**Hand-over after the customer visit: collaborative six-axis robot arm**

The customer builds automation kits and sells them through integrators to machine shops and packing firms. They want their own six-axis arm that works beside people without a fence: it loads machines, packs and palletises. They plan 1,000 arms a year at a middle price. Cost matters, but a failure in the field costs them more.

**Work**
- 12 kg at the tool flange.
- 1304 mm reach from the base's axis, with the tool pointing down.
- 120°/s at base and shoulder, 150°/s at the elbow, 180°/s at the wrist.
- Every joint should turn a full turn each way, so that programs need no unwinding.
- Repeats a position within ±0.1 mm.
- Two shifts, five days a week. Planned service is accepted.

**Size and mass**
- Under 38 kg, since two people lift it onto its stand.
- The foot stays within a 210 mm circle. Their stands have four M8 threads on a 170 mm circle.
- The wrist reaches through machine doors: no joint in it may be thicker than 100 mm.

**Connections**
- Tool face to ISO 9409-1-50-4-M6.
- Beside it an eight-pin M8 socket for grippers: 24 V, 3 A, RS-485.
- Their controller gives 48 V DC, 30 A lasting and 60 A for 2 s. A second 48 V rail gives 2 A, and there is a CAN bus. An emergency stop cuts both rails; the second can be put back alone.
- 435 W in usual work.

**Surroundings and safety**
- IP65, in shop air of 0 to 45 °C, with coolant mist. Nothing should catch sleeves.
- Safety functions to ISO 13849-1, category 3, performance level d.
- When power fails, the arm holds its load where it is. A trapped person must be freed without power to the motors.

---

## What 12 kg at 1304 mm asks of each joint

I number the joints J1 (base) to J6 (tool). The axes lie 615 mm (shoulder to elbow), 572 mm (elbow to wrist) and 117 mm (J5's crossing to J6) apart: 1304 mm in all. The flange stands 106 mm beyond J6's crossing. The worst pose therefore isn't the one with the tool down, but the one with the wrist stretched: 615 + 572 + √(117² + 106²) = 1345 mm. There the payload gives 118 N × 1.345 m = 159 N m at the shoulder. The arm's own weight adds about 130 N m, an estimate.

| Joint | Worst static, N m (estimate) | Rated / peak, N m | Motor × ratio × 75%, N m | Brake × ratio, N m |
|---|---|---|---|---|
| J1 | none when upright | 281 / 450 | 290 / 454 | 484 |
| J2 | 290 | 281 / 450 | 290 / 454 | 484 |
| J3 | 130 | 140 / 215 | 145 / 218 | 242 |
| J4 to J6 | 30 | 40 / 70 | 42 / 72 | 61 |

J2 is the tight one. Its peak leaves 450 − 290 = 160 N m for acceleration, but its rating is 3% short of holding the worst pose for long. J3's 7% in hand rests on an estimate, to be settled by weighing the forearm and wrist.

## Choices that shape the arm

| Question | Chosen | Rejected, and why |
|---|---|---|
| Reducer | Strain wave, 120:1 and 100:1 | A planetary gear with 3 arcminutes of play moves the tool 1304 × 0.00087 = 1.1 mm |
| Joint sizes | Three: 151, 116 and 85 mm | The 116 mm joint in the wrist is thicker than 100 mm. Its bought parts weigh 1.16 kg more each, which puts 42 N m more on J2 |
| Elbow | Forearm beside the upper arm, 139 mm between their planes | In one plane it needs a fork round a joint 135 mm long, and the tubes meet before they fold |
| Cables | Through the joints' centres | Outside, two turns round a 151 mm barrel need 950 mm of slack, which catches sleeves |
| Long links | Drawn tube, 3 mm wall | A casting with a 4 mm wall has a third more section |

The tubes pass each other with 139 − 57.5 − 42.5 = 39 mm of air. The wrist steps out again by 136 mm, which brings it back to within 3 mm of the upper arm's plane. So the elbow can't pass the fully folded position. Closing, it can crush a hand or an arm. Each drive's second channel limits its force, and J3's brings the elbow to rest 43° before that position, while 120 mm, room for an arm, stay open at the wrist. Both are to be tested.

## One joint, drawn in three sizes

From the output end come gear, motor, brake, encoders and drive board, all round a bore of 22, 15 or 10 mm. Gear and front plate share one fine-bored seat, which centres the wave generator. The front ball bearing is held between a rib and a bevelled circlip. The rear one slides against a wave spring, so heat can't load the pair.

With the gear's hat held, J1 and J2 turn at 20 rpm × 121 = 2420 rpm of the motor, J3 at 3025 and the wrist at 3030 rpm.

The output tube runs back through the motor shaft without touching it, so a second encoder reads the joint itself. At 19 bits (expected) one step is 2π / 524,288 × 1304 = 0.016 mm at the tool.

The spring-applied brake closes when power fails. The second rail alone feeds brakes and logic, so one brake can be opened with the motors dead.

## Joining links without visible bolts

Each spigot enters a socket, where a dowel clocks it and radial screws clamp the neck onto it.
- **Large:** twelve M6 at 13 kN, friction 0.15, radius 62.5 mm: 1460 N m against 450.
- **Small:** eight M4 at 5.5 kN, radius 34 mm: 224 N m against 70.

Closing the play of 0.05 to 0.08 mm uses up part of the preload, which matters most on the small size. How much is left must be worked out, and each size tested at peak torque. Rings or bands cover the screws.

The upper tube is most stressed at its shoulder lap, where 2.15 mm of wall remains. At 450 N m that gives 450,000 × 56.65 / 1,160,000 = 22 MPa, before the pin holes' stress rise. That makes it about three times as much, 66 MPa, against a fatigue strength of about 97 MPa for 6061-T6; the pinned bond's life is to be tested.

## Materials and processes at 1,000 arms a year

| Pieces | Material | Process, and what it asks |
|---|---|---|
| Housings (6), elbow bend | A356 | Gravity die cast round sand cores, then bored. Walls 3 to 4 mm round the chambers |
| Base | A356 | Cast, turned, milled. Hollow drafted 2.5° |
| Base cover | 5052-H32 | Laser cut, flat |
| Tubes | 6061-T6 | Drawn tube, ends turned |
| Collars, end rings, output flanges and tubes, plates, tool body and flange | 6061-T6 | Turned, then drilled or milled as needed |
| Motor shafts | 42CrMo4 | Turned, hardened, ground at seats and seal lands |
| Caps | PC-ABS V0 | Moulded, with draft |
| Glide rings | Acetal | Moulded, slit |
| Light ring | Polycarbonate | Moulded |
| Bands, seam rings | Silicone | Compression moulded, stretched on |
| Cap gaskets, heat pads | Foam, silicone | Die cut |
| Boards | FR4 | Etched, reflowed |

Gears, motors, brakes, code rings, bearings, seals, plugs and screws are bought. The gears, motors, brakes, code rings and output seals weigh 14.0 kg of the arm's 34.

## Keeping mist out and grease in

Every spigot has an O-ring, and every turning seam a lip seal. Each cap squeezes a 2.5 mm foam gasket to 1.7 mm. The base cover's O-ring is squeezed by 23%. Two more lip seals in each joint keep the gear's grease from motor and cables.

## Power and the twisting leads

Two cores of 2 mm² a pole run as far as J3, and thinner ones beyond. If J1, J2 and J3 all gave peak torque at full speed, they would draw (2 × 450 × 2.09 + 215 × 2.62) / 0.75 / 48 = 68 A. The controller must plan moves within 60 A.

Through each joint the leads run single and loose, gripped on both sides. They take the full turn as twist over about 250 mm at J1 and only 110 mm at J6. This is harder than sheathed robot cable is rated for.

## Order of assembly, and service

1. Build the six joints on the bench. Warm each housing so that gear and plates slide into their seats.
2. Gauge and shim both code rings before bonding them.
3. Bond and pin the tubes to their collars and end rings in a fixture.
4. Join from the base outward. Plug each harness section at one end, tighten the screw ring and cover it, then plug the other end under the open cap.
5. Fit the tool end, then the caps.

With its cap off, a joint shows its drive board and plugs. A faulty joint is exchanged whole at its screw rings.

## Check against the brief

| Target | Verdict |
|---|---|
| 12 kg | Lifted, within the peak torque. Missed as a lasting posture with arm and wrist stretched level: about 290 against 281 N m. With the tool down at full reach it is still about 284 N m. A load whose centre lies beyond the flange must be lighter. While J2 stands still there, its drive closes its brake, which carries the arm: it holds 484 N m, but delays the next move, and its disc's play of about 2° (0.035 rad) on the shaft lets the tool sink by up to 0.035 / 121 × 1345 = 0.4 mm. Work to ±0.1 mm there must be brief, and held by the motor. The customer has yet to say whether that will do; if not, J2 needs a gear and motor rated above 290 N m |
| 1304 mm reach | Met: 1304 mm in the arm's plane, √(1304² + 175²) = 1316 mm from the base's axis |
| Speeds | Not shown: at full speed each motor's own voltage is about 29 V (J2: 5.0 / 25 × 253 / √3) of the bridge's 48 / √2 = 34 V. Whether the rest drives peak torque must be worked out from the winding data; to be tested under load |
| A full turn each way | Built into every joint, but missed at the elbow: the wrist strikes the upper arm's shoulder end, 150 mm across, at least asin((75 + 42.5) / 572) = 12° before the fold. To leave 120 mm open there takes asin(237.5 / 572) = 25°, but with the wrist turned inward its M8 socket comes √(166² + 94.5²) = 191 mm from J4's axis, and that takes asin((75 + 191 + 120) / 572) = 42.4°. So the elbow stops 43° before the fold from either side, which leaves it 360 − 2 × 43 = 274° in all. A gripper and its plug reach further, and need an earlier stop. J4 misses its full turn too when the tool is turned inward: the flange comes within 136 − 106 = 30 mm of the forearm's centre line, inside its radius of 42.5 mm. Clearing it takes a wrist offset above 148.5 mm, plus the gripper's length. A stand also keeps the shoulder from turning right round. There are no hard stops, so the controller must keep the arm off itself and its stand. Does the customer accept less than a full turn at these three? Passing the fold takes a wider, heavier elbow, and a shorter forearm on a longer upper arm: now the forearm's end would come within 615 − 572 = 43 mm of the shoulder's axis, and strike the shoulder |
| ±0.1 mm | To be tested |
| Two shifts | To be tested. The wrist's leads are the weak spot, and are service parts; a twist test must set their interval. The gears' life is to be worked out from the customer's load cycle |
| Under 38 kg | Met: 34 kg |
| Foot in 210 mm, four M8 on 170 mm | Met: 190 mm, without the supply cable's plug |
| Wrist under 100 mm | Met across the barrels: 89 mm over the caps' beads |
| Tool face, M8 socket | Face met: 50 mm circle, four M6, 63 mm pad. Socket not shown: two pins a pole at 1.5 A give 3 A, with nothing spare for uneven sharing or heat, so its derating at 45 °C must be checked. The 24 V supply at that load is to be tested |
| Supply, 435 W | To be tested; peaks depend on the controller |
| IP65, 0 to 45 °C | Not met yet: seals and gaskets must change, then be tested. The weak spot is the output seals, whose lips face the grease, not the water: they need a second lip facing out, which isn't in the model yet. The caps' gaskets are EPDM foam, which the oil in coolant swells; they must become nitrile foam. Whether coolant cracks the caps and the light ring is to be tested |
| Nothing to catch sleeves | Met on the links: the leads run inside, and the link screws are covered. The caps' open screw notches, and the M8 socket, which stands out 6.5 mm, are to be tested |
| Category 3, level d | Each drive has a second monitoring channel; the level is still to be assessed. For work without a fence, contact forces must also be measured against ISO/TS 15066 |
| Holds its load | Met on paper: the least margin is 484 / 290 = 1.7 |
| Freeing a person | One brake opens on the second rail alone; the force to push a joint back through its gear, with its motor's windings shorted, is to be tested. An open brake from J2 on lets the arm beyond it fall on that person, so the manual has a helper hold the arm up before the brake is opened, and that joint's drive shorts its motor's windings meanwhile, through switches whose drivers the second rail feeds. Unheld, even a slow arm comes to rest on the person with its whole weight; how fast it sinks is to be worked out |
| 1,000 a year, middle price | The processes suit the volume; not costed, so the price stays open until the parts are quoted |

The elbow's limit is a setting of its drive, so in the model below J3 still turns through the fold. The model doesn't have the wider elbow that would pass it, either. I won't release it before the output seals and cap gaskets are changed, the elbow's limit, the slow sinking and J2's brake hold are tested, and the customer has answered on the full turn and on J2's limit at full reach.

design.py (build123d, millimetres) builds the pieces and their assembly, and ends with product, the parts list, where each made piece names the folder of its shop programs. Its other words: bodies: what moves as one, the first standing still; joins: how the copies of a body hold; joints: a tree, each at 0 in the pose drawn; couples: gears, screws, belts and cables; cables: drawn only; order: each copy with the way it comes from, and how far; show: about six seconds of the product at work; stands: false if it is held, hung or bolted down; mounted: what a wall, door or bench holds; carries: the load of its use; yearly: how many are made in a year; spec: the ratings, loads, sizes and flows of such a product; drives: what moves each axis; tools: tool points with their payload; unit: two parts of one bought reducer or screw. Part 1 of 3:

FILE: design.py
"""Six-axis collaborative arm: 12 kg payload, 1304 mm reach, 34 kg.

Every joint is laid out in a frame of its own: z along its axis from the output end to the cap,
x out through the side port, the origin where the two cross.
"""
import math
from collections import defaultdict, namedtuple
from functools import cache

from build123d import *


# ---------------------------------------------------------------- axes
SHOULDER_HEIGHT, UPPER_ARM, FOREARM = 185, 615, 572
SHOULDER_OFFSET, ELBOW_OFFSET, WRIST_OFFSET = 178, 139, 136  # out, back and out again: 175 in all
WRIST_LENGTH, TOOL_LENGTH = 117, 106
SWING, UPPER_LEAN, FOREARM_LEAN, TOOL_TURN = 45, 42, -50, -95
TRAVEL, PAYLOAD = 360, 12

# ---------------------------------------------------------------- sizes that all joints share
LEAD = 0.5  # lead-in chamfers
PLAY = 0.04  # pilots lie this much under their bores
CLOSE_PLAY, GEAR_SEAT, GEAR_RELIEF = 0.01, 4, 0.3  # what centres the wave generator is fine-bored; the gear's seat grips only so much of its outer ring, and is wider before
SEAT, SEAL_PRESS, INSERT_PRESS = 0.01, 0.3, 0.4  # bearing seats, k5 and N6; the rubber coat of a seal's case, ISO 6194; rubber inserts and grommets
BOND, STATOR_BOND, LAP_BOND = 0.06, 0.15, 0.2  # adhesive gaps on the diameter: wider at the stator, whose housing grows when hot, and for the epoxy of the tubes
BAND_STRETCH, RING_UNDER = 0.015, 1  # a wide band is this share under its seat, a narrow ring so many mm; both lie captive between shoulders
RING_STRETCH, GROOVE_DEPTH, GROOVE_WIDTH, DOVETAIL = 0.02, 0.77, 1.45, 0.2  # a spigot's O-ring and its undercut step, in cords
HEAD_SINK, HEAD_POCKET_R, BAND_STEP = 0.2, 3, 1.5  # the link screws' heads lie so far under their neck, in milled pockets; beyond the neck a band's seat is so much larger
DOWEL, DOWEL_L, DOWEL_PROUD, DOWEL_WAY, BRIM_PIN = 3, 12, 4, 3.3, 2  # the dowels that clock links, gears and plates, and the holes that they find
SEAM_GAP, SINK = 0.5, 2  # air at a turning seam; how far a spigot passes its socket's shoulder
PILOT, REAR_PILOT, REAR_PLATE_T, REAR_BOSS = 2, 2.5, 5.5, 2.5
SHAFT_SEAL_W, SEAL_RIB, GUSSET, NOSE_OVER, NOSE_ROOM = 4, 1.5, 0.6, 1.4, 2  # the shaft's nose runs so far past its seal, in so much room
SEAL_LEAD, SEAL_LEAD_ANGLE = {17: 2, 24: 2.5, 30: 2.5, 32: 3, 43: 3.5, 50: 3.5}, 30  # ISO 6194 lead-ins on the diameter, by the seal's land
CLIP_EDGE, CLIP_BEVEL, CLIP_UNDER, CLIP_SEATED = 1.5, 15, 0.2, 0.6  # the front bearing's circlip: rim behind its groove, flank, room under it, share of the groove's depth that it takes
FACE_GROOVE_SPARE, SEAL_WASHER_T = 0.5, 1  # a face groove is so much wider than its O-ring; the output screws' sealing washers
SHIM, BRAKE_SINK = 0.8, 0.5  # the code rings' shims, peeled to between 0.1 and 1.5; the brake's recess, which leaves 1 mm to the motor's ring
SPRING_GAP, SPRING_T, SPRING_W = 2, 0.45, 3.4  # the wave springs: working height, strip
GROUND_STEPS = (0, 2, 3, 5)  # the motor shaft's nose, seal land and bearing seats
DECK_STEP = 1.5  # the cast floor stands this high round the rear plate's seat
SLOT_W, SLOT_R = 14, 4.5  # the motor leads' way through the rear plate
BOARD_T, BOARD_HOLE, BOARD_SCREW, PAD_T, PAD_FITTED = 1.6, 3.2, 6, 1, 0.8
HEAT_PLATE_H, HEAT_WEB, HEAT_LAND, HEAT_RELIEF, WINDOW_R = 6, 2, 8, 12, 3
LUG_T, LUG_BARREL, LUG_BEND, LUG_H, EARTH_SCREW = 0.8, 3.4, 4.8, 7, 6  # ring lugs of the earth lead
SADDLE_L, SADDLE_W, SADDLE_T, SADDLE_IN = 7, 8, 2, 80  # bonded cable saddles: along the leads, across, under them, and how far into a tube
TIE_W, TIE_T, TIE_DOWN, TIE_TURN, POST_Y = 2.5, 1, 3, -30, 10.5  # cable ties; the one on a rear plate's post lies so far under its top, with the leads on this side
PILLAR_AF, PILLAR_STUD, CAP_PILLAR_AF, CAP_PILLAR_STUD, PILLAR_THREAD, CAP_SCREW = 7, 5, 5.5, 14, 7.5, 8
RING_RISE, RING_T, SENSOR_GAP, SENSOR_PLUG_IN = 4, 2, 1.4, 4.5  # code rings above the brake; a sensor stands 0.9 high, which leaves it 0.5 of air
THIN_WIRE, INSERT_H = 2, 4  # 1.5 mm2 in FEP, and the signal cable
TRUNK_WIRE, WRIST_WIRE = 2.3, 1.5  # the harness: 2 and 0.75 mm2, finest-stranded, in FEP
POSTS = {TRUNK_WIRE: ("Trunk", 22), WRIST_WIRE: ("Wrist", 17)}  # the cable posts' names and lengths
LANES, TOOL_LANES, EARTH, SIGNAL = (0, 1, 2, 3, 4, 5), (1, 2, 4, 5), 4, 5  # two cores of +48 V, two of 0 V, earth and the signal cable; the tool has one core a pole
CAP_TILT, CAP_DRAFT, BEAD_OUT, BEAD_H, NOTCH_R, NOTCH_FLARE = 6, 1.8, 1.8, 5.3, 3.4, 22
SKIRT, SKIRT_PLAY = 1.8, (0.6, 0.2)  # the bead laps over the housing's rim and centres the cap; its play at the mouth and at the gasket
GASKET_T, GASKET_FITTED, GASKET_W = 2.5, 1.7, 3  # self-adhesive closed-cell EPDM foam, squeezed by a third

# Nonius code rings by their outside diameter: inside diameter, radius of the sensor, pole pairs, and the sensor for that pole width
CODE_RINGS = {34: (20, 13.5, 32, "MU150"), 55.5: (41.5, 24.3, 64, "MU128"), 64.5: (50.5, 28.8, 64, "MU150"), 86: (69.5, 38.7, 64, "MU200")}

# Headers with their plugs on, from the middle of the pins: back, front, width, height, the level at which the leads leave the front (None: at the top), pitch, and the large holes (x, y, d) that the board needs
Plug = namedtuple("Plug", "back front width height leads pitch what holes", defaults=[()])
PLUGS = {
    "Trunk plug": Plug(4.6, 29.7, 12.2, 17, 6.5, 5.7, "Mega-Fit right-angle header and latching crimp plug, 4 pins, 23 A a pin", [(x, y, 1.8) for x in (-2.75, 2.75) for y in (-2.85, 2.85)] + [(10.05, 0, 3)]),
    "Bus plug": Plug(6.5, 4.2, 9.7, 17.5, None, 3, "Micro-Fit 3.0 header and latching crimp plug, 4 pins, 8.5 A a pin"),
    "Tool bus plug": Plug(1, 16.6, 9.7, 7, 2.2, 3, "Micro-Fit 3.0 right-angle header and latching crimp plug, 3 pins, 8.5 A a pin", [(4.32, 0, 3)]),
    "Power plug 6": Plug(4.6, 29.7, 17.9, 17, 6.5, 5.7, "Mega-Fit right-angle header and plug, 6 pins, 18 A a pin", [(x, y, 1.8) for x in (-2.75, 2.75) for y in (-5.7, 0, 5.7)] + [(10.05, y, 3) for y in (-5.7, 5.7)]),
    "Power plug 3": Plug(1.5, 19.5, 13, 5.4, 2.7, 3.5, "MR30PW header and MR30 plug, 3 pins, 15 A, 30 A peak, to 1.5 mm2", [(0, y, 1.9) for y in (-3.5, 0, 3.5)]),
    "Wrist motor plug": Plug(2.5, 3.3, 9.7, 17.6, None, 3, "Micro-Fit 3.0 header and plug, 3 pins, 7 A a pin, to 0.75 mm2"),
    "Signal plug": Plug(1.7, 4.2, 7.6, 9.2, None, 1.5, "ZE header and locking crimp plug, 3 pins, 2 A 100 V"),
    "Side signal plug": Plug(2.8, 8.5, 7.6, 6, 3, 1.5, "ZE right-angle header and locking crimp plug, 3 pins, 2 A 100 V"),
    "Brake plug": Plug(2.3, 2.3, 5.9, 8, None, 2, "PH header and plug, 2 pins, 2 A 100 V"),
    "Thermistor plug": Plug(1.6, 1.6, 4.3, 5.7, None, 1.25, "PicoBlade header and plug, 2 pins, 1 A"),
    "Encoder plug": Plug(1.6, 1.6, 9.3, 5.7, None, 1.25, "PicoBlade header and plug, 6 pins, 1 A"),
    "Sensor plug": Plug(2, 4.5, 8, 3, 1.5, 1, "SH right-angle header and plug, 6 pins, 1 A"),
    "Tool plug": Plug(3, 5, 17, 2, 1.2, 1.5, "Pico-Lock right-angle header and plug, 8 pins, 2 A a pin")}
# A plug on a drive board: its kind and place, the way that its front looks, and the y at which its leads go down past the board's flat.
Seat = namedtuple("Seat", "kind x y turn drop")

# Socket screws: pitch, tap drill, clearance hole (ISO 273 medium and fine), head, counterbore.
PITCH = {2: 0.4, 2.5: 0.45, 3: 0.5, 4: 0.7, 5: 0.8, 6: 1, 8: 1.25}
TAP_DRILL = {2: 1.6, 2.5: 2.05, 3: 2.5, 4: 3.3, 5: 4.2, 6: 5, 8: 6.8}
CLEAR = {2: 2.4, 2.5: 2.9, 3: 3.4, 4: 4.5, 5: 5.5, 6: 6.6, 8: 9}
CLEAR_FINE = {4: 4.3, 5: 5.3, 6: 6.4}
HEAD = {2: 3.8, 2.5: 4.5, 3: 5.5, 4: 7, 5: 8.5, 6: 10}
COUNTERBORE = {2.5: 5, 3: 6, 4: 7.5, 5: 9, 6: 10.5}
KEY = {2: 1.5, 2.5: 2, 3: 2.5, 4: 3, 5: 4, 6: 5}
BEARINGS = {6701: (12, 18, 4), 6703: (17, 23, 4), 6705: (25, 32, 4), 6804: (20, 32, 7), 6805: (25, 37, 7), 6806: (30, 42, 7), 6807: (35, 47, 7), 6907: (35, 55, 10), 6908: (40, 62, 12)}


def sin(angle):
    return math.sin(math.radians(angle))


def cos(angle):
    return math.cos(math.radians(angle))


def tan(angle):
    return math.tan(math.radians(angle))


def circle(d, count, first=0.0):
    """Evenly spaced points on a pitch circle."""
    return [(d / 2 * cos(first + 360 * k / count), d / 2 * sin(first + 360 * k / count)) for k in range(count)]


class Size:
    """One size of joint: its named sizes, and the stations along its axis that follow from them."""

    def __init__(j, name, **sizes):
        j.name = name
        vars(j).update(sizes)
        j.front, j.rear, j.tail = BEARINGS[j.front_bearing], BEARINGS[j.rear_bearing], BEARINGS[j.tail_bearing]
        j.neck, j.nose_d, j.tube_d = j.seam - SEAM_GAP, j.nose_seal[0], j.tail[0] + 1
        j.rear_bore, j.chamber_d = j.stator_d - 3, j.d - 2 * j.wall
        j.deck_d, j.tube_seat = j.chamber_d - 2.5, j.tube_d + 2
        j.z_rim = j.rim + SKIRT / cos(j.rim_tilt)  # the housing's rim, inside the cap's bead
        j.z_socket = -j.face - j.seam  # the shoulder of the link that the output carries
        j.z_flange = j.z_socket - SINK
        j.z_collar = -j.face + j.seal_w + 1
        j.z_gear = j.z_collar - PILOT
        j.z_cross = j.z_gear + j.spline_w
        j.z_plate = j.z_gear + j.gear_w
        j.z_shelf = j.z_plate + j.plate_t
        j.z_clip = j.z_shelf - CLIP_EDGE - j.clip_t
        j.z_front = j.z_clip - j.front[2]  # the front bearing, between its rib and its circlip
        j.z_hub = j.z_front - SEAL_RIB - SHAFT_SEAL_W
        j.z_stack = j.z_shelf + 0.5 + j.coil
        j.z_pilot = j.z_stack + j.stack + j.coil + 0.5
        j.z_rear = j.z_pilot - REAR_BOSS  # the rear bearing reaches in between the coils' heads
        j.z_deck = j.z_pilot + REAR_PILOT
        j.z_brake = j.z_deck + REAR_PLATE_T
        j.z_recess, j.z_hub_seat = j.z_brake - BRAKE_SINK, j.z_brake + 5.5  # where the brake and the motor's code ring stand
        j.z_tail = j.z_brake + j.brake_w - 0.5
        j.z_code = j.z_brake + j.brake_w + RING_RISE
        j.z_encoder = j.z_code + SENSOR_GAP
        j.z_heat = j.z_encoder + BOARD_T
        j.z_guide = j.z_heat + 0.5  # the tail bearing
        j.z_drive = j.z_heat + HEAT_PLATE_H
        j.z_pad = j.z_drive - PAD_FITTED
        j.z_top = j.z_drive + BOARD_T
        j.z_web = j.z_gear - j.web
        j.z_head = j.z_web - 1.5  # the output tube's head
        j.z_nose_seal = j.z_gear - j.nose_seal[2]
        j.link_seat = j.neck_d / 2 - j.link_m - HEAD_SINK  # the radius at which the link screws bear
        j.link_grip = j.link_seat - j.spigot_d / 2
        j.band_d, j.code_hub = j.neck_d + BAND_STEP, j.tail_d + 5.5
        j.link_angles = [(k + 0.5) * 360 / j.link_n for k in range(j.link_n)]
        j.dowel_at = circle(j.dowel_pcd, 1, 90 + 90 / j.link_n)[0]
        j.gear_holes, j.gear_dowel = circle(j.gear_pcd, j.gear_n, 180 / j.gear_n), circle(j.gear_pcd, 1, 180)
        j.output_holes = circle(j.output_pcd, j.link_n)
        j.wave_holes = circle(j.wave_pcd, 4, 45)
        j.pillars = circle(j.pillar_pcd, j.pillar_n, 180 / j.pillar_n)
        j.plate_holes, j.plate_dowel = circle(j.plate_pcd, j.pillar_n, 180 / j.pillar_n + j.plate_turn), circle(j.plate_pcd, 1, 120)
        j.encoder_holes = [circle(j.pillar_pcd, 1, turn)[0] for turn in j.encoder_ears]
        j.brake_holes = circle(j.brake_d - 7, 3, 60)
        j.earth_at = circle(j.deck_d - 8.5, 1, j.earth_turn)[0]  # beyond the boards' flat, where a key reaches it
        j.post_at = circle(j.deck_d - 8.5, 1, math.degrees(math.asin(2 * POST_Y / (j.deck_d - 8.5))))[0]
        j.z_tie = j.z_brake + POSTS[j.wire][1] - TIE_DOWN
        rows = sorted({round(x) for x, _ in j.pillars})
        j.cap_pillars = [j.cap_pillar[rows.index(round(x))] for x, _ in j.pillars]  # longer where the cap is higher
        j.board_d, j.encoder_d, j.heat_rim = j.pillar_pcd + 7.8, j.motor_code + 4, j.pillar_pcd - HEAT_LAND
        j.sensor_plug_x = j.encoder_d / 2 - SENSOR_PLUG_IN


# Outside sizes first; all from "wall" on is. windows: (x from, x to, y from, y to), the heat plate's openings under the plugs' pins; rim_gap: the gap in its rim at the flat, where no window opens it.
# swing: (x, z, slope), where the port's leads pass the barrel on their way to the next joint's tube. crown, signal_arch: how high the tube's earth and signal leads rise over the board, and the latter's bow.
LARGE = Size(
    "Large", d=151, port_d=149, blend=7, face=76.5, seam=13, blue_w=8, band_w=26.5, rim=55, rim_tilt=18.5, cap_top=86, cap_edge=11, pillar_n=6, pillar_pcd=132,
    wall=4, cap_wall=2.5, glide_t=1.4, neck_d=146, spigot_d=125, spigot_play=0.08, throat_d=106, throat_t=5, cord=1.5, link_m=6, link_n=12, link_len=16, link_at=6, dowel_pcd=115,
    seal_d=145, seal_w=6, pocket_d=84, web=10, gear=32, ratio=120, gear_d=142, gear_w=42, spline_d=110, spline_w=14, flex_d=81, race_d=117, brim=4,
    gear_m=5, gear_n=12, gear_pcd=132, gear_len=45, output_m=5, output_pcd=100, output_len=35, output_grip=12, wave_m=4, wave_pcd=42, wave_len=16,
    plate_t=5, hub_d=72, plate_ring=120, clip_t=2, clip_w=5.5, clip_groove=65, front_bearing=6908, rear_bearing=6807, tail_bearing=6705, shaft_seal=(50, 58, SHAFT_SEAL_W), nose_seal=(32, 42, 4), head_d=52, shaft_bore=28, flats=32.5, tail_d=32, tube_bore=22,
    stator_d=115, stator_bore=72, stack=30, coil=6, plate_m=4, plate_pcd=126, plate_turn=15, plate_len=14, brake_d=88, brake_w=18, brake_m=3, brake_len=20,
    motor_code=86, output_code=55.5, encoder_ears=(60, 180, 300), board_bore=19, flat_x=61, lead_x=66, wire=TRUNK_WIRE, tube_wire=TRUNK_WIRE, motor_wire=3, swing=(80, 17, 0.2), crown=18.5, signal_arch=(20.5, 0), earth_turn=18.5, cap_pillar=(13, 19, 25),
    plugs={"port": Seat("Trunk plug", 27.5, 2, 0, 3), "tube": Seat("Trunk plug", 42, 22, 180, None), "motor": Seat("Power plug 6", 26, -16.5, 0, -14), "port signal": Seat("Signal plug", 51, 16, 0, 8.5),
           "tube signal": Seat("Signal plug", 24, 35, 0, None), "brake": Seat("Brake plug", 46.5, -30.5, 0, -26.5), "thermistor": Seat("Thermistor plug", 40, -29.5, 0, -24.5), "encoder": Seat("Encoder plug", 51, 26.5, 0, 12)},
    windows=[(20, 50, -34, 39), (44, 53.5, 10, 31.5)], rim_gap=36,
    rated=281, peak=450, motor_nm=(3.2, 5.0), amps=25, brake_nm=4, waves=4, preload=130,
    grams=dict(flexspline=230, spline=420, wave=260, outer=820, inner=760, stator=1020, rotor=330, brake=520, disc=45, motor_code=70, output_code=28, seal=45))
MEDIUM = Size(
    "Medium", d=116, port_d=115, blend=9, face=63, seam=11, blue_w=5, band_w=19, rim=44, rim_tilt=22, cap_top=72, cap_edge=8, pillar_n=4, pillar_pcd=99,
    wall=3.5, cap_wall=2.2, glide_t=1.1, neck_d=112, spigot_d=95, spigot_play=0.05, throat_d=79, throat_t=4, cord=1.5, link_m=5, link_n=12, link_len=12, link_at=5, dowel_pcd=85,
    seal_d=112, seal_w=5, pocket_d=62, web=9, gear=25, ratio=120, gear_d=110, gear_w=34, spline_d=85, spline_w=10, flex_d=63, race_d=91, brim=3,
    gear_m=4, gear_n=12, gear_pcd=102, gear_len=35, output_m=4, output_pcd=77, output_len=25, output_grip=8, wave_m=3, wave_pcd=35, wave_len=12,
    plate_t=4, hub_d=60, plate_ring=90, clip_t=2, clip_w=5, clip_groove=58, front_bearing=6907, rear_bearing=6806, tail_bearing=6703, shaft_seal=(43, 53, SHAFT_SEAL_W), nose_seal=(24, 32, 4), head_d=45, shaft_bore=20, flats=27, tail_d=26, tube_bore=15,
    stator_d=85, stator_bore=52, stack=20, coil=5, plate_m=3, plate_pcd=96, plate_turn=20, plate_len=12, brake_d=68, brake_w=15, brake_m=3, brake_len=18,
    motor_code=64.5, output_code=34, encoder_ears=(90, 180, 270), board_bore=13, flat_x=42, lead_x=49, wire=TRUNK_WIRE, tube_wire=WRIST_WIRE, motor_wire=THIN_WIRE, crown=18.5, signal_arch=(16, -40), earth_turn=27, cap_pillar=(13, 20),
    plugs={"port": Seat("Trunk plug", 12, 19, 0, 16), "tube": Seat("Bus plug", 17.7, 0, 0, None), "motor": Seat("Power plug 3", 21, -15, 0, -10), "port signal": Seat("Signal plug", 36.5, 7.5, 0, 7.5),
           "tube signal": Seat("Signal plug", 32, -1.5, 0, None), "brake": Seat("Brake plug", 30, -27, 0, -19), "thermistor": Seat("Thermistor plug", 36, -26.5, 0, -16), "encoder": Seat("Encoder plug", 26, 31, 0, 20)},
    windows=[(14.5, 50, -30, 26), (6.5, 29, 12.5, 36)], rim_gap=None,
    rated=140, peak=215, motor_nm=(1.6, 2.4), amps=15, brake_nm=2, waves=4, preload=100,
    grams=dict(flexspline=105, spline=190, wave=120, outer=390, inner=370, stator=430, rotor=120, brake=270, disc=25, motor_code=45, output_code=10, seal=25))
SMALL = Size(
    "Small", d=85, port_d=84, blend=8, face=56, seam=9.5, blue_w=4.5, band_w=19, rim=34, rim_tilt=22, cap_top=61, cap_edge=11, pillar_n=3, pillar_pcd=69,
    wall=3, cap_wall=2, glide_t=1, neck_d=81.5, spigot_d=68, spigot_play=0.05, throat_d=50, throat_t=3.5, cord=1, link_m=4, link_n=8, link_len=10, link_at=4.5, dowel_pcd=59,
    seal_d=81, seal_w=4, pocket_d=43, web=8, gear=17, ratio=100, gear_d=79, gear_w=26.5, spline_d=60, spline_w=6.5, flex_d=43, race_d=65, brim=3,
    gear_m=3, gear_n=8, gear_pcd=73, gear_len=30, output_m=3, output_pcd=54, output_len=20, output_grip=8, wave_m=2.5, wave_pcd=23.5, wave_len=8,
    plate_t=3, hub_d=40.5, plate_ring=64, clip_t=1.5, clip_w=3.3, clip_groove=39, front_bearing=6805, rear_bearing=6804, tail_bearing=6701, shaft_seal=(30, 37, SHAFT_SEAL_W), nose_seal=(17, 23, 3), head_d=32, shaft_bore=14, flats=18, tail_d=17.5, tube_bore=10,
    stator_d=60, stator_bore=35, stack=16, coil=4, plate_m=3, plate_pcd=68, plate_turn=30, plate_len=12, brake_d=50, brake_w=13, brake_m=2.5, brake_len=16,
    motor_code=55.5, output_code=34, encoder_ears=(90, 270), board_bore=13, flat_x=27, lead_x=34, wire=WRIST_WIRE, tube_wire=WRIST_WIRE, motor_wire=WRIST_WIRE, swing=(42.5, 7.5, 0.55), crown=18.5, signal_arch=(16, 0), earth_turn=32, cap_pillar=(13, 18),
    plugs={"port": Seat("Bus plug", 23.3, 5, 180, 5), "tube": Seat("Bus plug", 14.2, 0, 0, None), "motor": Seat("Wrist motor plug", 22.5, -8, 0, -6), "port signal": Seat("Signal plug", 21.5, 15.5, 0, 11),
           "tube signal": Seat("Signal plug", 13.7, 10.3, 0, None), "brake": Seat("Brake plug", 22.5, -19, 0, -13), "thermistor": Seat("Thermistor plug", 16.5, -20.5, 0, -10.5), "encoder": Seat("Encoder plug", 15.5, 20.5, 0, 12)},
    windows=[(11, 35, -24, 25)], rim_gap=None,
    rated=40, peak=70, motor_nm=(0.55, 0.95), amps=6, brake_nm=0.6, waves=3, preload=90,
    grams=dict(flexspline=45, spline=70, wave=40, outer=190, inner=170, stator=185, rotor=45, brake=125, disc=10, motor_code=33, output_code=12, seal=12))
SIZES = (LARGE, MEDIUM, SMALL)
INSERTS = {j.board_bore: j.tube_wire for j in SIZES}  # cable inserts: their power leads by their seats

# The shoulders of the ports, from each joint's axis.
LARGE_PORT, MEDIUM_PORT = SHOULDER_OFFSET + LARGE.z_socket, 68
SMALL_PORT, LONG_PORT = WRIST_LENGTH + SMALL.z_socket, WRIST_OFFSET + SMALL.z_socket
ELBOW_IN, ELBOW_OUT, ELBOW_BEND = ELBOW_OFFSET + MEDIUM.z_socket, 77, 64

# ---------------------------------------------------------------- base
FOOT_D, BASE_H = 190, SHOULDER_HEIGHT + LARGE.z_socket
BELL_FOOT, BELL_WAIST, BELL_TOP = 8, (86, 46), 90  # where the bell's two arcs start, meet and end
BOLT_PCD, BOLT_M, POCKET_R, POCKET_FLOOR = 170, 8, 8, 20
FOOT_DOWEL, FOOT_DOWEL_DEPTH = 8, 10
HOLLOW_D, HOLLOW_DRAFT = 140, 2.5
COVER_D, COVER_T, COVER_SINK, COVER_PCD = 157, 2, 6, 150
COVER_RING, COVER_CORD, COVER_GROOVE = 141, 1.5, 1.15  # the O-ring inside the cover's screws, squeezed by 23%
INLET_Z, INLET_SEAT, INLET_M, INLET_SPOT, INLET_THREAD = 27, 75, 20, 36, 9  # the supply socket at the back, sunk within the foot
BASE_SADDLE = 36  # on the cover, from the axis toward the socket
BOLT_HOLES, FOOT_DOWELS, COVER_HOLES = circle(BOLT_PCD, 4, 45), circle(BOLT_PCD + 3, 2), circle(COVER_PCD, 8, 22.5)


# ---------------------------------------------------------------- tubes
class Tube:
    """A link along z from the shoulder of the socket that takes its wide end: a drawn tube, turned at both ends, and bonded into a flared collar and over an end ring."""

    def __init__(self, wide, narrow, length, d, bore, land_d, land, flare, saddle_turn):
        vars(self).update(wide=wide, narrow=narrow, length=length, d=d, bore=bore, land_d=land_d, land=land, flare=flare, saddle_turn=saddle_turn)
        self.z_flare, self.end, self.seat = wide.band_w + flare, length - narrow.seam - RING_BRIM, d - 2 * FEATHER
        self.lap_bore = bore + 2 * LAP_STOCK


RING_BRIM, RING_LAP, RING_WALL, FEATHER = 1, 25, 2, 0.75  # the end rings; the collar's edge, which butts flush against the tube's shoulder
LAP_STOCK = 0.4  # bored out of the drawn tube for an end ring, in one chucking with the band's seat
PIN_L, PIN_IN, PIN_SINK, PIN_HOLE, PIN_ANGLES = 8, 3, 0.1, 3.1, range(0, 360, 60)  # six pins lock each lap, so far in under its band
PIN_WALL, PIN_EDGE = 5, 5  # round its pins an end ring's wall is so thick, and runs on so far past their centres
UPPER_TUBE = Tube(LARGE, MEDIUM, UPPER_ARM - LARGE_PORT - MEDIUM_PORT, d=115, bore=109, land_d=150, land=6, flare=38, saddle_turn=180)
FOREARM_TUBE = Tube(MEDIUM, SMALL, FOREARM - ELBOW_OUT - SMALL_PORT, d=85, bore=79, land_d=116, land=7, flare=33, saddle_turn=0)

# ---------------------------------------------------------------- tool end, along z from its socket's shoulder
TOOL_BODY_H, LIGHT_H, LIGHT_WALL, LIGHT_LIP, TOOL_EDGE = 9.5, 9, 2.5, 2, 2.5
PAD_D, PAD_H, RECESS_D, RECESS_H, TOOL_PCD, TOOL_M, TOOL_PIN = 63, 6.5, 31.5, 7, 50, 6, 6  # ISO 9409-1-50-4-M6
TOOL_THREAD, TOOL_PIN_DEPTH, TOOL_MOUTH, TOOL_PIN_HOLE = 8, 6.5, 7, circle(TOOL_PCD, 1, 180)
Z_LIGHT, Z_TOOL = -TOOL_BODY_H - LIGHT_H, -TOOL_LENGTH - SMALL.z_socket
Z_SOCKET, SOCKET_M, SOCKET_SEAT, SOCKET_SPOT, SOCKET_THREAD = -25, 8, 41.5, 11, 8
SLEEVE_D, SLEEVE_BORE, Z_TOOL_FLOOR, TOOL_BORE, TOOL_SCREW_SINK = 60, 44, -30.5, 42, 4.3
SLEEVE_PCD, SLEEVE_M, SLEEVE_SCREW, SLEEVE_THREAD, FLOOR_CHAMFER = 52, 4, 10, 8, 3
TOOL_BOARD_D, Z_TOOL_BOARD, SPOKE_GAP, BOARD_PLAY = 78, Z_LIGHT + LIGHT_LIP + 0.5, 12, 0.5  # the board's four spokes lie in gaps of the sleeve, and its rim carries the LEDs
TOOL_HOLES, TOOL_SCREWS, TOOL_DOWEL, TOOL_BOARD_SCREWS = circle(TOOL_PCD, 4, 45), circle(SLEEVE_PCD, 8, 22.5), circle(SLEEVE_PCD, 1, 45), circle(SLEEVE_PCD, 4, 270)[:3]
TOOL_PLUGS = {"bus": Seat("Tool bus plug", 15.5, -2, 180, None), "signal": Seat("Side signal plug", 4.5, -14.5, 180, None), "tool": Seat("Tool plug", -13, 0, 0, None)}  # the last one underneath
TOOL_SADDLE, TOOL_SADDLE_T = (120, 9.5), 5.5  # the way and the radius at which the last leads are tied down on the board, and how high above it

UP = (Align.CENTER, Align.CENTER, Align.MIN)
DOWN = (Align.CENTER, Align.CENTER, Align.MAX)


# ================================================================ sketches and features
def chamfered(corners):
    """The corners (d, z) or (d, z, chamfer) of a half section, as points (r, z)."""
    plain, points = [Vector(c[0] / 2, c[1]) for c in corners], []
    for k, corner in enumerate(corners):
        ways = [plain[k - 1], plain[(k + 1) % len(plain)]] if len(corner) > 2 else []
        points += [plain[k] + (way - plain[k]).normalized() * corner[2] for way in ways] or [plain[k]]
    return [(p.X, p.Y) for p in points]


def section(corners):
    """A half section in the XZ plane, to revolve about Z."""
    return Face(Wire.make_polygon([(r, 0, z) for r, z in chamfered(corners)]))


def ring(bore, d, z0, z1):
    return section([(bore, z0), (d, z0), (d, z1), (bore, z1)])


def slanted(z, tilt):
    """The plane through (0, 0, z) that rises toward the port."""
    return Plane((0, 0, z), x_dir=(cos(tilt), 0, sin(tilt)), z_dir=(-sin(tilt), 0, cos(tilt)))


def on_face(points, z, up=True):
    """Places on a face square to Z, their z axes pointing out of it."""
    return [Pos(x, y, z) * Rot(0 if up else 180, 0, 0) for x, y in points]


def round_about(angles, r, z):
    """Places round Z, their z axes pointing outward."""
    return [Rot(0, 0, a) * Pos(r, 0, z) * Rot(0, 90, 0) for a in angles]


def drill(places, d, depth):
    with Locations(*places):
        Cylinder(d / 2, depth, align=DOWN, mode=Mode.SUBTRACT)


def countersink(places, d):
    with Locations(*(at * Pos(0, 0, LEAD) for at in places)):
        Cone(LEAD, d / 2 + LEAD, d / 2, align=DOWN, mode=Mode.SUBTRACT)


def drilled_depth(m, thread):
    return thread + 3 * PITCH[m]


def tap(places, m, thread):
    """Blind tapped holes: the thread at its major diameter, the tap drill three pitches further."""
    drill(places, m, thread)
    drill(places, TAP_DRILL[m], drilled_depth(m, thread))


def thread_for(m, reach):
    """The depth of thread under a screw that reaches so far in."""
    return math.ceil(2 * (reach + 1.5 * PITCH[m])) / 2


def port_frame(port):
    """A socket's frame: z out of the socket, the origin in the plane of its shoulder."""
    return Pos(port, 0, 0) * Rot(0, 90, 0)


def socket_seats(j, at):
    return [at * p for p in round_about(j.link_angles, j.link_seat, j.link_at)]


def head_pockets(j):
    with BuildSketch() as pockets:
        with PolarLocations(j.link_seat, j.link_n, j.link_angles[0]):
            RectangleRounded(3 * j.link_m, HEAD[j.link_m] + 2 * HEAD_POCKET_R, HEAD_POCKET_R, align=(Align.MIN, Align.CENTER))
    return pockets.sketch


def socket(j, at):
    """The neck and bore that take a spigot, with the pockets and holes for its radial screws and the reamed hole for its dowel."""
    axis, way_in = Axis(at.position, Plane(at).z_dir), [at * Pos(*j.dowel_at, -SINK)]
    revolve(at * section([(j.spigot_d - 2, 0), (j.neck_d, 0), (j.neck_d, j.neck), (j.spigot_d - 2, j.neck)]), axis)
    revolve(at * section([(0, -SINK), (j.spigot_d, -SINK), (j.spigot_d, j.neck - LEAD), (j.spigot_d + 2 * LEAD, j.neck), (0, j.neck)]), axis, mode=Mode.SUBTRACT)
    extrude(at * head_pockets(j), j.neck, mode=Mode.SUBTRACT)
    drill(socket_seats(j, at), CLEAR_FINE[j.link_m], j.link_grip + 1)
    drill(way_in, DOWEL + PLAY / 2, j.throat_t + 1)
    countersink(way_in, DOWEL + 2 * LEAD)


def spigot_tip(j, z):
    """The end of a spigot at z, as corners: an undercut step keeps the stretched O-ring, which the socket's floor squeezes by 23%."""
    root, back = j.spigot_d - 2 * GROOVE_WIDTH * j.cord, z + GROOVE_DEPTH * j.cord
    return [(root + 2 * DOVETAIL * j.cord, z), (root, back), (j.spigot_d - j.spigot_play, back, 0.3)]


def fitted_ring_bore(j):
    return j.spigot_d - 2 * (GROOVE_WIDTH - DOVETAIL) * j.cord


def spigot_seats(j, z):
    return round_about(j.link_angles, (j.spigot_d - j.spigot_play) / 2, z + j.link_at)


def link_thread(j):
    return thread_for(j.link_m, j.link_len - j.link_grip)


def ring_thread(j):
    """In an end ring the threads run through into the throat."""
    return max(link_thread(j), thread_for(j.link_m, (j.spigot_d - j.throat_d) / 2 + PITCH[j.link_m] / 2))


def spigot_holes(j, z, thread=link_thread):
    """The radial threads and the dowel hole of a spigot that points down, its socket's shoulder at z."""
    tap(spigot_seats(j, z), j.link_m, thread(j))
    dowel_hole(on_face([j.dowel_at], z - SINK, up=False), DOWEL_PROUD)


def dowel_hole(places, proud):
    drill(places, DOWEL - PLAY / 2, DOWEL_L - proud)


# ================================================================ housings, elbow bend, base
@cache
def housing_skin(j, port, stock=0.0):
    """Barrel and port, blended, and cut off at the output face, the rim and the port's shoulder."""
    with BuildPart() as skin:
        Cylinder(j.d / 2, 2 * j.d, rotation=(0, 0, 180))
        Cylinder(j.port_d / 2, j.d, rotation=(0, 90, 0), align=UP)
        fillet([e for e in skin.edges() if e.geom_type not in (GeomType.LINE, GeomType.CIRCLE)], j.blend)
        split(bisect_by=Plane.XY.offset(-j.face - stock), keep=Keep.TOP)
        split(bisect_by=slanted(j.z_rim + stock, j.rim_tilt), keep=Keep.BOTTOM)
        split(bisect_by=Plane.YZ.offset(port + stock), keep=Keep.BOTTOM)
    return skin.part


@cache
def housing_room(j, port, stock=0.0):
    """What the sand core leaves as cast: the chamber under the cap and the hollow of the port."""
    floor, inner = j.z_deck + DECK_STEP, port - SINK - j.throat_t
    with BuildPart() as room:
        revolve(port_frame(0) * section([(0, 0), (j.port_d - 2 * j.wall - 2, 0), (j.port_d - 2 * j.wall - 2, inner, 2), (j.throat_d, inner), (j.throat_d, port + j.seam + stock), (0, port + j.seam + stock)]), Axis.X)
        revolve(section([(0, -j.d), (j.d - 1, -j.d), (j.d - 1, floor, 2), (0, floor)]), Axis.Z, mode=Mode.SUBTRACT)
        with Locations((0, 0, floor)):
            Cylinder(j.chamber_d / 2, j.d, align=UP, rotation=(0, 0, 180))
    return room.part


def housing_bore(j):
    """Seal seat, relief, the one seat of gear and front plate, stator seat and the rear plate's pilot, from the output face inward."""
    relief, stator, z_ledge, z_seat = j.gear_d + GEAR_RELIEF, j.stator_d + STATOR_BOND, -j.face + j.seal_w, j.z_plate - j.brim - GEAR_SEAT
    return [(j.seal_d + 2 * LEAD, -j.face), (j.seal_d, -j.face + LEAD), (j.seal_d, z_ledge), (relief, z_ledge, 0.3), (relief, z_seat - 2 * LEAD), (j.gear_d, z_seat), (j.gear_d, j.z_shelf),
            (stator, j.z_shelf, LEAD), (stator, j.z_stack + j.stack), (j.rear_bore, j.z_stack + j.stack), (j.rear_bore, j.z_deck, LEAD)]


def gear_thread(j):
    return thread_for(j.gear_m, j.gear_len - (j.z_shelf - j.z_cross - 1))


def plate_thread(j):
    return thread_for(j.plate_m, j.plate_len - REAR_PLATE_T)


@cache
def make_housing(j, port):
    with BuildPart() as housing:
        add(housing_skin(j, port))
        add(housing_room(j, port), mode=Mode.SUBTRACT)
        revolve(section([(0, -j.face), *housing_bore(j), (j.deck_d, j.z_deck), (j.deck_d, j.z_deck + 2 * DECK_STEP), (0, j.z_deck + 2 * DECK_STEP)]), Axis.Z, mode=Mode.SUBTRACT)
        socket(j, port_frame(port))
        tap(on_face(j.gear_holes, j.z_shelf, up=False), j.gear_m, gear_thread(j))
        tap(on_face(j.plate_holes, j.z_deck), j.plate_m, plate_thread(j))
        dowel_hole(on_face(j.gear_dowel, j.z_shelf, up=False), j.plate_t + BRIM_PIN)
        dowel_hole(on_face(j.plate_dowel, j.z_deck), REAR_PLATE_T)
    return housing.part


ELBOW_SOCKETS = (Pos(0, 0, ELBOW_IN), port_frame(ELBOW_OUT))


def elbow_sweep(d, inlet, outlet):
    """A round bar along the elbow's centre line, from z = inlet to x = outlet."""
    with BuildPart() as bar:
        revolve(Pos(0, 0, ELBOW_BEND) * Face(Wire.make_circle(d / 2)), Axis((ELBOW_BEND, 0, ELBOW_BEND), (0, -1, 0)), 90)
        with Locations(Pos(0, 0, ELBOW_BEND), port_frame(ELBOW_BEND)):
            Cylinder(d / 2, d, align=UP)
        split(bisect_by=Plane.XY.offset(inlet), keep=Keep.BOTTOM)
        split(bisect_by=Plane.YZ.offset(outlet), keep=Keep.BOTTOM)
    return bar.part


@cache
def elbow_room(stock=0.0):
    """What the sand core leaves."""
    j = MEDIUM
    with BuildPart() as room:
        add(elbow_sweep(j.d - 2 * j.wall, ELBOW_IN - SINK - j.throat_t, ELBOW_OUT - SINK - j.throat_t))
        with Locations(*(at * Pos(0, 0, -SINK - j.throat_t) for at in ELBOW_SOCKETS)):
            Cylinder(j.throat_d / 2, j.throat_t + SINK + j.seam + stock, align=UP)
    return room.part


@cache
def make_elbow_bend():
    with BuildPart() as bend:
        add(elbow_sweep(MEDIUM.d, ELBOW_IN, ELBOW_OUT))
        add(elbow_room(), mode=Mode.SUBTRACT)
        for at in ELBOW_SOCKETS:
            socket(MEDIUM, at)
    return bend.part


def bell_arcs():
    """The base's outline between foot and top as two arcs (start, end, radius) that leave both upright."""
    foot, top = (FOOT_D / 2, BELL_FOOT), (LARGE.d / 2, BELL_TOP)
    radius = [((a[0] - BELL_WAIST[0]) ** 2 + (a[1] - BELL_WAIST[1]) ** 2) / (2 * abs(a[0] - BELL_WAIST[0])) for a in (foot, top)]
    return [(foot, BELL_WAIST, -radius[0]), (BELL_WAIST, top, radius[1])]


def base_hollow():
    """The cast hollow, from the cover's seat up to the throat."""
    z = BASE_H - SINK - LARGE.throat_t
    return [(HOLLOW_D, COVER_SINK), (HOLLOW_D - 2 * (z - COVER_SINK) * tan(HOLLOW_DRAFT), z, 6), (LARGE.throat_d, z), (LARGE.throat_d, BASE_H)]


def cover_seat():
    """The land that the cover is screwed down on, and the step for its O-ring."""
    groove = COVER_RING + 2 * COVER_CORD
    return [(COVER_D + 1, 0), (COVER_D + 1, COVER_SINK), (groove, COVER_SINK), (groove, COVER_SINK + COVER_GROOVE)]


@cache
def make_base():
    with BuildPart() as base:
        with BuildSketch(Plane.XZ):
            with BuildLine():
                arcs = bell_arcs()
                Polyline((0, BASE_H), (0, 0), (FOOT_D / 2 - 1, 0), (FOOT_D / 2, 1), arcs[0][0])
                for start, end, radius in arcs:
                    RadiusArc(start, end, radius)
                Polyline(arcs[1][1], (LARGE.d / 2, BASE_H), (0, BASE_H))
            make_face()
        revolve(axis=Axis.Z)
        revolve(section([(0, COVER_SINK), *base_hollow(), (0, BASE_H)]), Axis.Z, mode=Mode.SUBTRACT)
        revolve(section([(0, 0), *cover_seat(), (0, COVER_SINK + COVER_GROOVE)]), Axis.Z, mode=Mode.SUBTRACT)
        socket(LARGE, Pos(0, 0, BASE_H))
        with BuildSketch(Plane.XY.offset(POCKET_FLOOR)):
            corner = BOLT_HOLES[0][0] - POCKET_R + FOOT_D / 8
            with GridLocations(2 * corner, 2 * corner, 2, 2):
                RectangleRounded(FOOT_D / 4, FOOT_D / 4, POCKET_R)
        extrude(amount=BASE_H, mode=Mode.SUBTRACT)
        drill(on_face(BOLT_HOLES, POCKET_FLOOR), CLEAR[BOLT_M], POCKET_FLOOR)
        drill(on_face(FOOT_DOWELS, 0, up=False), FOOT_DOWEL, FOOT_DOWEL_DEPTH)
        tap(on_face(COVER_HOLES, COVER_SINK, up=False), 3, 7)
        drill(round_about([90], FOOT_D / 2, INLET_Z), INLET_SPOT, FOOT_D / 2 - INLET_SEAT)
        drill(round_about([90], INLET_SEAT, INLET_Z), INLET_M, 12)
    return base.part


@cache
def make_base_cover():
    with BuildPart() as cover:
        Cylinder(COVER_D / 2, COVER_T, align=UP)
        drill(on_face(COVER_HOLES, COVER_T), CLEAR[3], COVER_T)
    return cover.part


# ================================================================ tubes, bands and rings
def flare_arc(t):
    """The hollow arc from a collar's land to the tube: start, end, radius."""
    rise = (t.land_d - t.d) / 2 - 1
    start = (t.d / 2 + rise, t.wide.band_w + t.land)
    run = t.flare - t.land
    return start, (t.d / 2, t.z_flare), (rise ** 2 + run ** 2) / (2 * rise)


def pin_places(j, d, z=0, way=1):
    """The pins of a lap on the diameter d, for a socket whose shoulder lies at z and that opens this way."""
    return round_about(PIN_ANGLES, d / 2, z + way * (j.band_w - PIN_IN))

def collar_corners(t):
    """From the end of the flare, through the bore and round the spigot, to the land."""
    j = t.wide
    return [(t.seat, t.z_flare), (t.seat, j.seam - LEAD), (j.throat_d, j.seam - LEAD), (j.throat_d, -SINK, LEAD), *spigot_tip(j, -SINK), (j.spigot_d - j.spigot_play, j.seam), (j.band_d, j.seam, LEAD), (j.band_d, j.band_w),
            (t.land_d, j.band_w), (t.land_d, j.band_w + t.land - 1.5)]


@cache
def make_collar(t):
    j, (start, end, radius) = t.wide, flare_arc(t)
    with BuildPart() as collar:
        with BuildSketch(Plane.XZ):
            with BuildLine():
                Polyline(end, *chamfered(collar_corners(t)), start)
                RadiusArc(start, end, radius)
            make_face()
        revolve(axis=Axis.Z)
        spigot_holes(j, 0)
        drill(pin_places(j, j.band_d), PIN_HOLE, (j.band_d - t.bore) / 2)
    return collar.part


def tube_section(t):
    n, seat, z_lap = t.narrow, t.seat - LAP_BOND, t.end - RING_LAP - 1
    return [(t.bore, t.wide.seam), (seat, t.wide.seam, LEAD), (seat, t.z_flare), (t.d, t.z_flare), (t.d, t.length - n.band_w), (n.band_d, t.length - n.band_w), (n.band_d, t.end),
            (t.lap_bore, t.end, 0.3), (t.lap_bore, z_lap), (t.bore, z_lap - LAP_STOCK)]


def tube_pins(t):
    return pin_places(t.wide, t.seat - LAP_BOND) + pin_places(t.narrow, t.narrow.band_d, t.length, -1)


@cache
def make_tube(t):
    with BuildPart() as tube:
        revolve(section(tube_section(t)), Axis.Z)
        drill(tube_pins(t), PIN_HOLE, t.d - t.bore)
    return tube.part


def end_ring_section(t):
    j, brim, lap = t.narrow, t.narrow.seam + RING_BRIM, t.lap_bore - LAP_BOND
    hollow, pin_bore, z_pin, z_throat = t.lap_bore - 2 * RING_WALL, t.lap_bore - 2 * PIN_WALL, j.band_w - PIN_IN, DOWEL_L - DOWEL_PROUD
    return [(j.throat_d, -SINK, LEAD), *spigot_tip(j, -SINK), (j.spigot_d - j.spigot_play, j.seam), (j.band_d, j.seam, LEAD), (j.band_d, brim), (lap, brim),
            (lap, brim + RING_LAP, LEAD), (hollow, brim + RING_LAP), (hollow, z_pin + PIN_EDGE), (pin_bore, z_pin + PIN_EDGE), (pin_bore, z_pin + 1), (j.throat_d, z_throat)]


@cache
def make_end_ring(t):
    """Bonded and pinned into the tube's narrow end; its lap runs on past the band's seat, into the full wall."""
    with BuildPart() as end_ring:
        revolve(section(end_ring_section(t)), Axis.Z)
        spigot_holes(t.narrow, 0, ring_thread)
        drill(pin_places(t.narrow, t.lap_bore - LAP_BOND), PIN_HOLE, PIN_L + 1)
    return end_ring.part


def blue_section(bore, d, width):
    """A ring that is stretched onto its seat: it is drawn with its free bore, and stands prouder by its stretch when fitted."""
    return [(bore, 0), (d, 0, 0.3), (d, width, 0.3), (bore, width)]


def band_section(j):
    """Its bore steps up beyond the socket's neck."""
    bore = round((1 - BAND_STRETCH) * j.neck_d, 1)
    return blue_section(bore, j.port_d + 0.6, j.band_w)[:-1] + [(bore + BAND_STEP, j.band_w), (bore + BAND_STEP, j.seam), (bore, j.seam - BAND_STEP / 2)]


@cache
def make_band(j):
    with BuildPart() as band:
        revolve(section(band_section(j)), Axis.Z)
    return band.part


def glide_section(j):
    white, sleeve = j.neck - j.blue_w, j.neck_d + 2 * j.glide_t
    return [(j.neck_d + 0.3, 0), (j.d, 0), (j.d - 0.2, white), (sleeve + 0.2, white), (sleeve, j.neck), (j.neck_d, j.neck)]


@cache
def make_glide_ring(j):
    """Slit, so that it springs over the screw heads."""
    with BuildPart() as glide:
        revolve(section(glide_section(j)), Axis.Z)
        with BuildSketch(Plane.YZ):
            Polygon((-0.5, 0), (0.5, 0), (0.7, j.neck), (-0.7, j.neck), align=None)
        extrude(amount=j.d, mode=Mode.SUBTRACT)
    return glide.part


def seam_ring_section(j):
    return blue_section(j.neck_d + 2 * j.glide_t - RING_UNDER, j.d + 0.6, j.blue_w)


@cache
def make_seam_ring(j):
    with BuildPart() as seam_ring:
        revolve(section(seam_ring_section(j)), Axis.Z)
    return seam_ring.part


# ================================================================ caps
def cap_plane(j):
    return slanted(j.rim, j.rim_tilt)


def cap_seats(j):
    """Where the cap's screws bear: (x, y, z)."""
    return [(x, y, j.z_top + length + j.cap_wall) for (x, y), length in zip(j.pillars, j.cap_pillars)]


def drafted(j, d, draft):
    """A slight cone, d across at the middle of the rim."""
    with BuildPart() as cone:
        revolve(section([(0, j.rim - j.d / 2), (d + j.d * tan(draft), j.rim - j.d / 2), (d - j.d * tan(draft), j.rim + j.d / 2), (0, j.rim + j.d / 2)]), Axis.Z)
    return cone.part


def cap_dome(j, inset):
    """The cap's outside, or its inside if inset by the wall, running on below the rim."""
    with BuildPart() as dome:
        add(drafted(j, j.d - 0.8 - 2 * inset, CAP_DRAFT))
        split(bisect_by=slanted(j.cap_top - inset, CAP_TILT), keep=Keep.BOTTOM)
        fillet(dome.faces().sort_by(Axis.Z)[-1].edges(), j.cap_edge - inset)
    return dome.part


def cap_notches(j, grow):
    """The screws' notches, which open outward and upward; grown by the wall, their bosses inside."""
    def outline(r, z):
        a, b = Vector(-r * sin(NOTCH_FLARE), r * cos(NOTCH_FLARE), z), Vector(16 * cos(NOTCH_FLARE), 16 * sin(NOTCH_FLARE))
        points = [a, a + b, Vector((a + b).X, -(a + b).Y, z), Vector(a.X, -a.Y, z)]
        return Wire([*(Edge.make_line(p, q) for p, q in zip(points, points[1:])), Edge.make_three_point_arc(points[-1], (-r, 0, z), a)])

    notch = Solid.make_loft([outline(NOTCH_R + grow, -grow), outline(NOTCH_R + grow + 0.5, 14)], ruled=True)
    return [Pos(x, y, z) * Rot(0, 0, math.degrees(math.atan2(y, x))) * notch for x, y, z in cap_seats(j)]


@cache
def cap_outside(j):
    with BuildPart() as bead:
        add(drafted(j, j.d + 2 * BEAD_OUT, CAP_DRAFT / 3))
        split(bisect_by=cap_plane(j).offset(BEAD_H), keep=Keep.BOTTOM)
        fillet(bead.faces().filter_by(GeomType.PLANE).sort_by(Axis.Z)[-1].edges(), 0.6)
    with BuildPart() as outside:
        add([cap_dome(j, 0), bead.part])
        split(bisect_by=cap_plane(j), keep=Keep.TOP)
        add(cap_notches(j, 0), mode=Mode.SUBTRACT)
    return outside.part


def skirt_room(j):
    """The room in the bead for the housing's rim and the gasket; it widens toward its mouth."""
    with BuildPart() as room:
        for height, play in zip((0, SKIRT + GASKET_FITTED), SKIRT_PLAY):
            with BuildSketch(slanted(j.rim + height / cos(j.rim_tilt), j.rim_tilt)):
                Ellipse((j.d / 2 + play) / cos(j.rim_tilt), j.d / 2 + play)
        loft(ruled=True)
    return room.part


@cache
def cap_inside(j):
    with BuildPart() as inside:
        add([cap_dome(j, j.cap_wall), skirt_room(j)])
        add(cap_notches(j, j.cap_wall), mode=Mode.SUBTRACT)
        with Locations(*cap_seats(j)):
            Cylinder(CLEAR[3] / 2, j.cap_wall, align=DOWN)
    return inside.part


@cache
def make_cap(j):
    with BuildPart() as cap:
        add(cap_outside(j))
        add(cap_inside(j), mode=Mode.SUBTRACT)
    return cap.part


def gasket_axes(j):
    """Half axes of the gasket's outer and inner ellipse."""
    a, b = (j.d / 2 - 0.2) / cos(j.rim_tilt), j.d / 2 - 0.2
    return (a, b), (a - GASKET_W - 0.1, b - GASKET_W - 0.1)


@cache
def make_cap_gasket(j):
    outer, inner = gasket_axes(j)
    with BuildPart() as gasket:
        with BuildSketch():
            Ellipse(*outer)
            Ellipse(*inner, mode=Mode.SUBTRACT)
        extrude(amount=GASKET_T)
    return gasket.part


# ================================================================ turned pieces of a joint
def output_flange_section(j):
    """Its outside is the output seal's land; inside it seats the seal on the motor shaft's nose."""
    seal, z = j.nose_seal[1], j.z_nose_seal
    return [(j.pocket_d, j.z_flange, LEAD), *spigot_tip(j, j.z_flange), (j.spigot_d - j.spigot_play, j.z_collar, 0.8), (j.spline_d + PLAY / 2, j.z_collar, LEAD), (j.spline_d + PLAY / 2, j.z_gear),
            (seal, j.z_gear, LEAD), (seal, z), (seal - 3, z), (seal - 3, z - NOSE_ROOM), (j.tube_seat, z - NOSE_ROOM), (j.tube_seat, j.z_web, LEAD), (j.pocket_d, j.z_web)]


@cache
def make_output_flange(j):
    with BuildPart() as flange:
        revolve(section(output_flange_section(j)), Axis.Z)
        front = on_face(j.output_holes, j.z_flange, up=False)
        drill(front, CLEAR[j.output_m], j.z_collar - j.z_flange)
        drill(front, COUNTERBORE[j.output_m], j.z_gear - j.output_grip + SEAL_WASHER_T - j.z_flange)
        spigot_holes(j, j.z_socket)
    return flange.part


def output_tube_section(j):
    """Head, seat, barrel, and the tail that carries the output code ring on a shim and runs in the tail bearing."""
    seat, tail, z_seat, z_ring, z_end = j.tube_seat - BOND, j.tail[0] - PLAY / 2, j.z_nose_seal - NOSE_ROOM, j.z_code - RING_T - SHIM, j.z_guide + j.tail[2]
    return [(j.tube_bore, j.z_head), (j.tube_d + 5, j.z_head), (j.tube_d + 5, j.z_web), (seat, j.z_web), (seat, z_seat, 0.3), (j.tube_d, z_seat), (j.tube_d, z_ring), (tail, z_ring), (tail, z_end, 0.3), (j.tube_bore, z_end)]


@cache
def make_output_tube(j):
    with BuildPart() as tube:
        revolve(section(output_tube_section(j)), Axis.Z)
    return tube.part


def shaft_steps(j):
    """The motor shaft's diameters (d, from, to): nose, head, seal land, front bearing, rotor, rear bearing, brake, code ring."""
    z = [j.z_nose_seal - NOSE_OVER, j.z_cross - 1, j.z_hub - 1, j.z_front, j.z_clip, j.z_rear, j.z_rear + j.rear[2], j.z_hub_seat - SHIM, j.z_tail]
    d = [j.nose_d - CLOSE_PLAY, j.head_d, j.shaft_seal[0], j.front[0] + SEAT, j.front[0] - 1 - BOND, j.rear[0] + SEAT, j.rear[0] - 0.5, j.tail_d - PLAY / 2]
    return list(zip(d, z, z[1:]))


def seal_lead(land, d, z, way, stock):
    """The cone over which a seal's lip climbs onto its land, from a face at z, as corners."""
    drop = SEAL_LEAD[land]
    return [(d - drop, z), (d + 2 * stock, z + way * (drop / 2 + stock) / tan(SEAL_LEAD_ANGLE))]


def shaft_section(j, stock=0.0):
    nose, head, land, *rest = shaft_steps(j)
    corners = [(j.shaft_bore, nose[1]), *seal_lead(j.nose_d, nose[0], nose[1], 1, stock), (nose[0] + 2 * stock, nose[2]), (head[0], head[1], 0.3), (head[0], head[2], 0.3),
               (land[0] + 2 * stock, land[1]), *reversed(seal_lead(land[0], land[0], land[2], -1, stock))]
    sizes = [d + 2 * stock * (k + 3 in GROUND_STEPS) for k, (d, _, _) in enumerate(rest)]
    for d, beyond, (finished, z0, z1) in zip(sizes, sizes[1:] + [0], rest):
        step = (d - beyond) / 2  # a low step is all lead-in
        corners += [(d, z0), (d, z1 - step) if step < 0.8 else (d, z1, 0.3 + (d - finished) / 2)]
    return corners + [(j.shaft_bore, j.z_tail)]


def wave_thread(j):
    return thread_for(j.wave_m, j.wave_len - (j.spline_w - 2 - j.wave_m))


def flat_span(j):
    return j.z_recess + 1, shaft_steps(j)[-2][2]


@cache
def make_motor_shaft(j):
    with BuildPart() as shaft:
        revolve(section(shaft_section(j)), Axis.Z)
        tap(on_face(j.wave_holes, j.z_cross - 1, up=False), j.wave_m, wave_thread(j))
        z0, z1 = flat_span(j)
        with Locations(*round_about([0, 180], j.flats / 2, (z0 + z1) / 2)):
            Box(z1 - z0, j.tail_d, 2, align=UP, mode=Mode.SUBTRACT)  # the flats that drive the brake disc
    return shaft.part


def front_plate_section(j):
    seal, rib, z = j.shaft_seal[1], j.shaft_seal[1] - 2, j.z_hub + SHAFT_SEAL_W
    return [(seal, j.z_hub, LEAD), (j.hub_d, j.z_hub, LEAD), (j.hub_d, j.z_plate, GUSSET), (j.gear_d - CLOSE_PLAY, j.z_plate), (j.gear_d - CLOSE_PLAY, j.z_shelf, 2 * LEAD),
            (j.front[1] - SEAT, j.z_shelf, LEAD), (j.front[1] - SEAT, j.z_front), (rib, j.z_front), (rib, z), (seal, z)]


def clip_flank(j, d):
    """The bevelled flank of the circlip's groove at this diameter, as a corner."""
    return d, j.z_clip + j.clip_t - (d - j.front[1]) / 2 * tan(CLIP_BEVEL)


def clip_groove_section(j):
    inside = j.front[1] - 1
    return [(inside, j.z_clip - CLIP_UNDER), (j.clip_groove, j.z_clip - CLIP_UNDER), clip_flank(j, j.clip_groove), clip_flank(j, inside)]


def plate_groove(j):
    """The groove of the O-ring that seals the front plate on its shelf, inside the gear's screws: middle diameter, width, depth."""
    return j.plate_ring + j.cord, j.cord + FACE_GROOVE_SPARE, GROOVE_DEPTH * j.cord


@cache
def make_front_plate(j):
    middle, width, depth = plate_groove(j)
    with BuildPart() as plate:
        revolve(section(front_plate_section(j)), Axis.Z)
        revolve(section(clip_groove_section(j)), Axis.Z, mode=Mode.SUBTRACT)
        revolve(ring(middle - width, middle + width, j.z_shelf - depth, j.z_shelf), Axis.Z, mode=Mode.SUBTRACT)
        drill(on_face(j.gear_holes, j.z_shelf), CLEAR[j.gear_m], j.plate_t)
        drill(on_face(j.gear_dowel, j.z_shelf), DOWEL_WAY, j.plate_t)
        if j is SMALL:  # so near the rim, the dowel's way is an open notch
            with Locations(*on_face(j.gear_dowel, j.z_plate)):
                Box(j.gear_d - j.gear_pcd, DOWEL_WAY, j.plate_t, align=(Align.MAX, Align.CENTER, Align.MIN), mode=Mode.SUBTRACT)
    return plate.part


def rear_plate_section(j):
    seat, boss, floor, way = j.rear[1] + CLOSE_PLAY, j.rear[1] + 3.5, j.z_rear + j.rear[2] + SPRING_GAP, j.rear[1] - 7
    return [(seat, j.z_rear, LEAD), (boss, j.z_rear), (boss, j.z_pilot), (j.rear_bore - CLOSE_PLAY, j.z_pilot, LEAD), (j.rear_bore - CLOSE_PLAY, j.z_deck), (j.deck_d - 1, j.z_deck, LEAD),
            (j.deck_d - 1, j.z_brake, LEAD), (j.brake_d + 2, j.z_brake), (j.brake_d + 2, j.z_recess), (way, j.z_recess), (way, floor), (seat, floor)]


def slot_x(j):
    return j.brake_d / 2 + 0.5
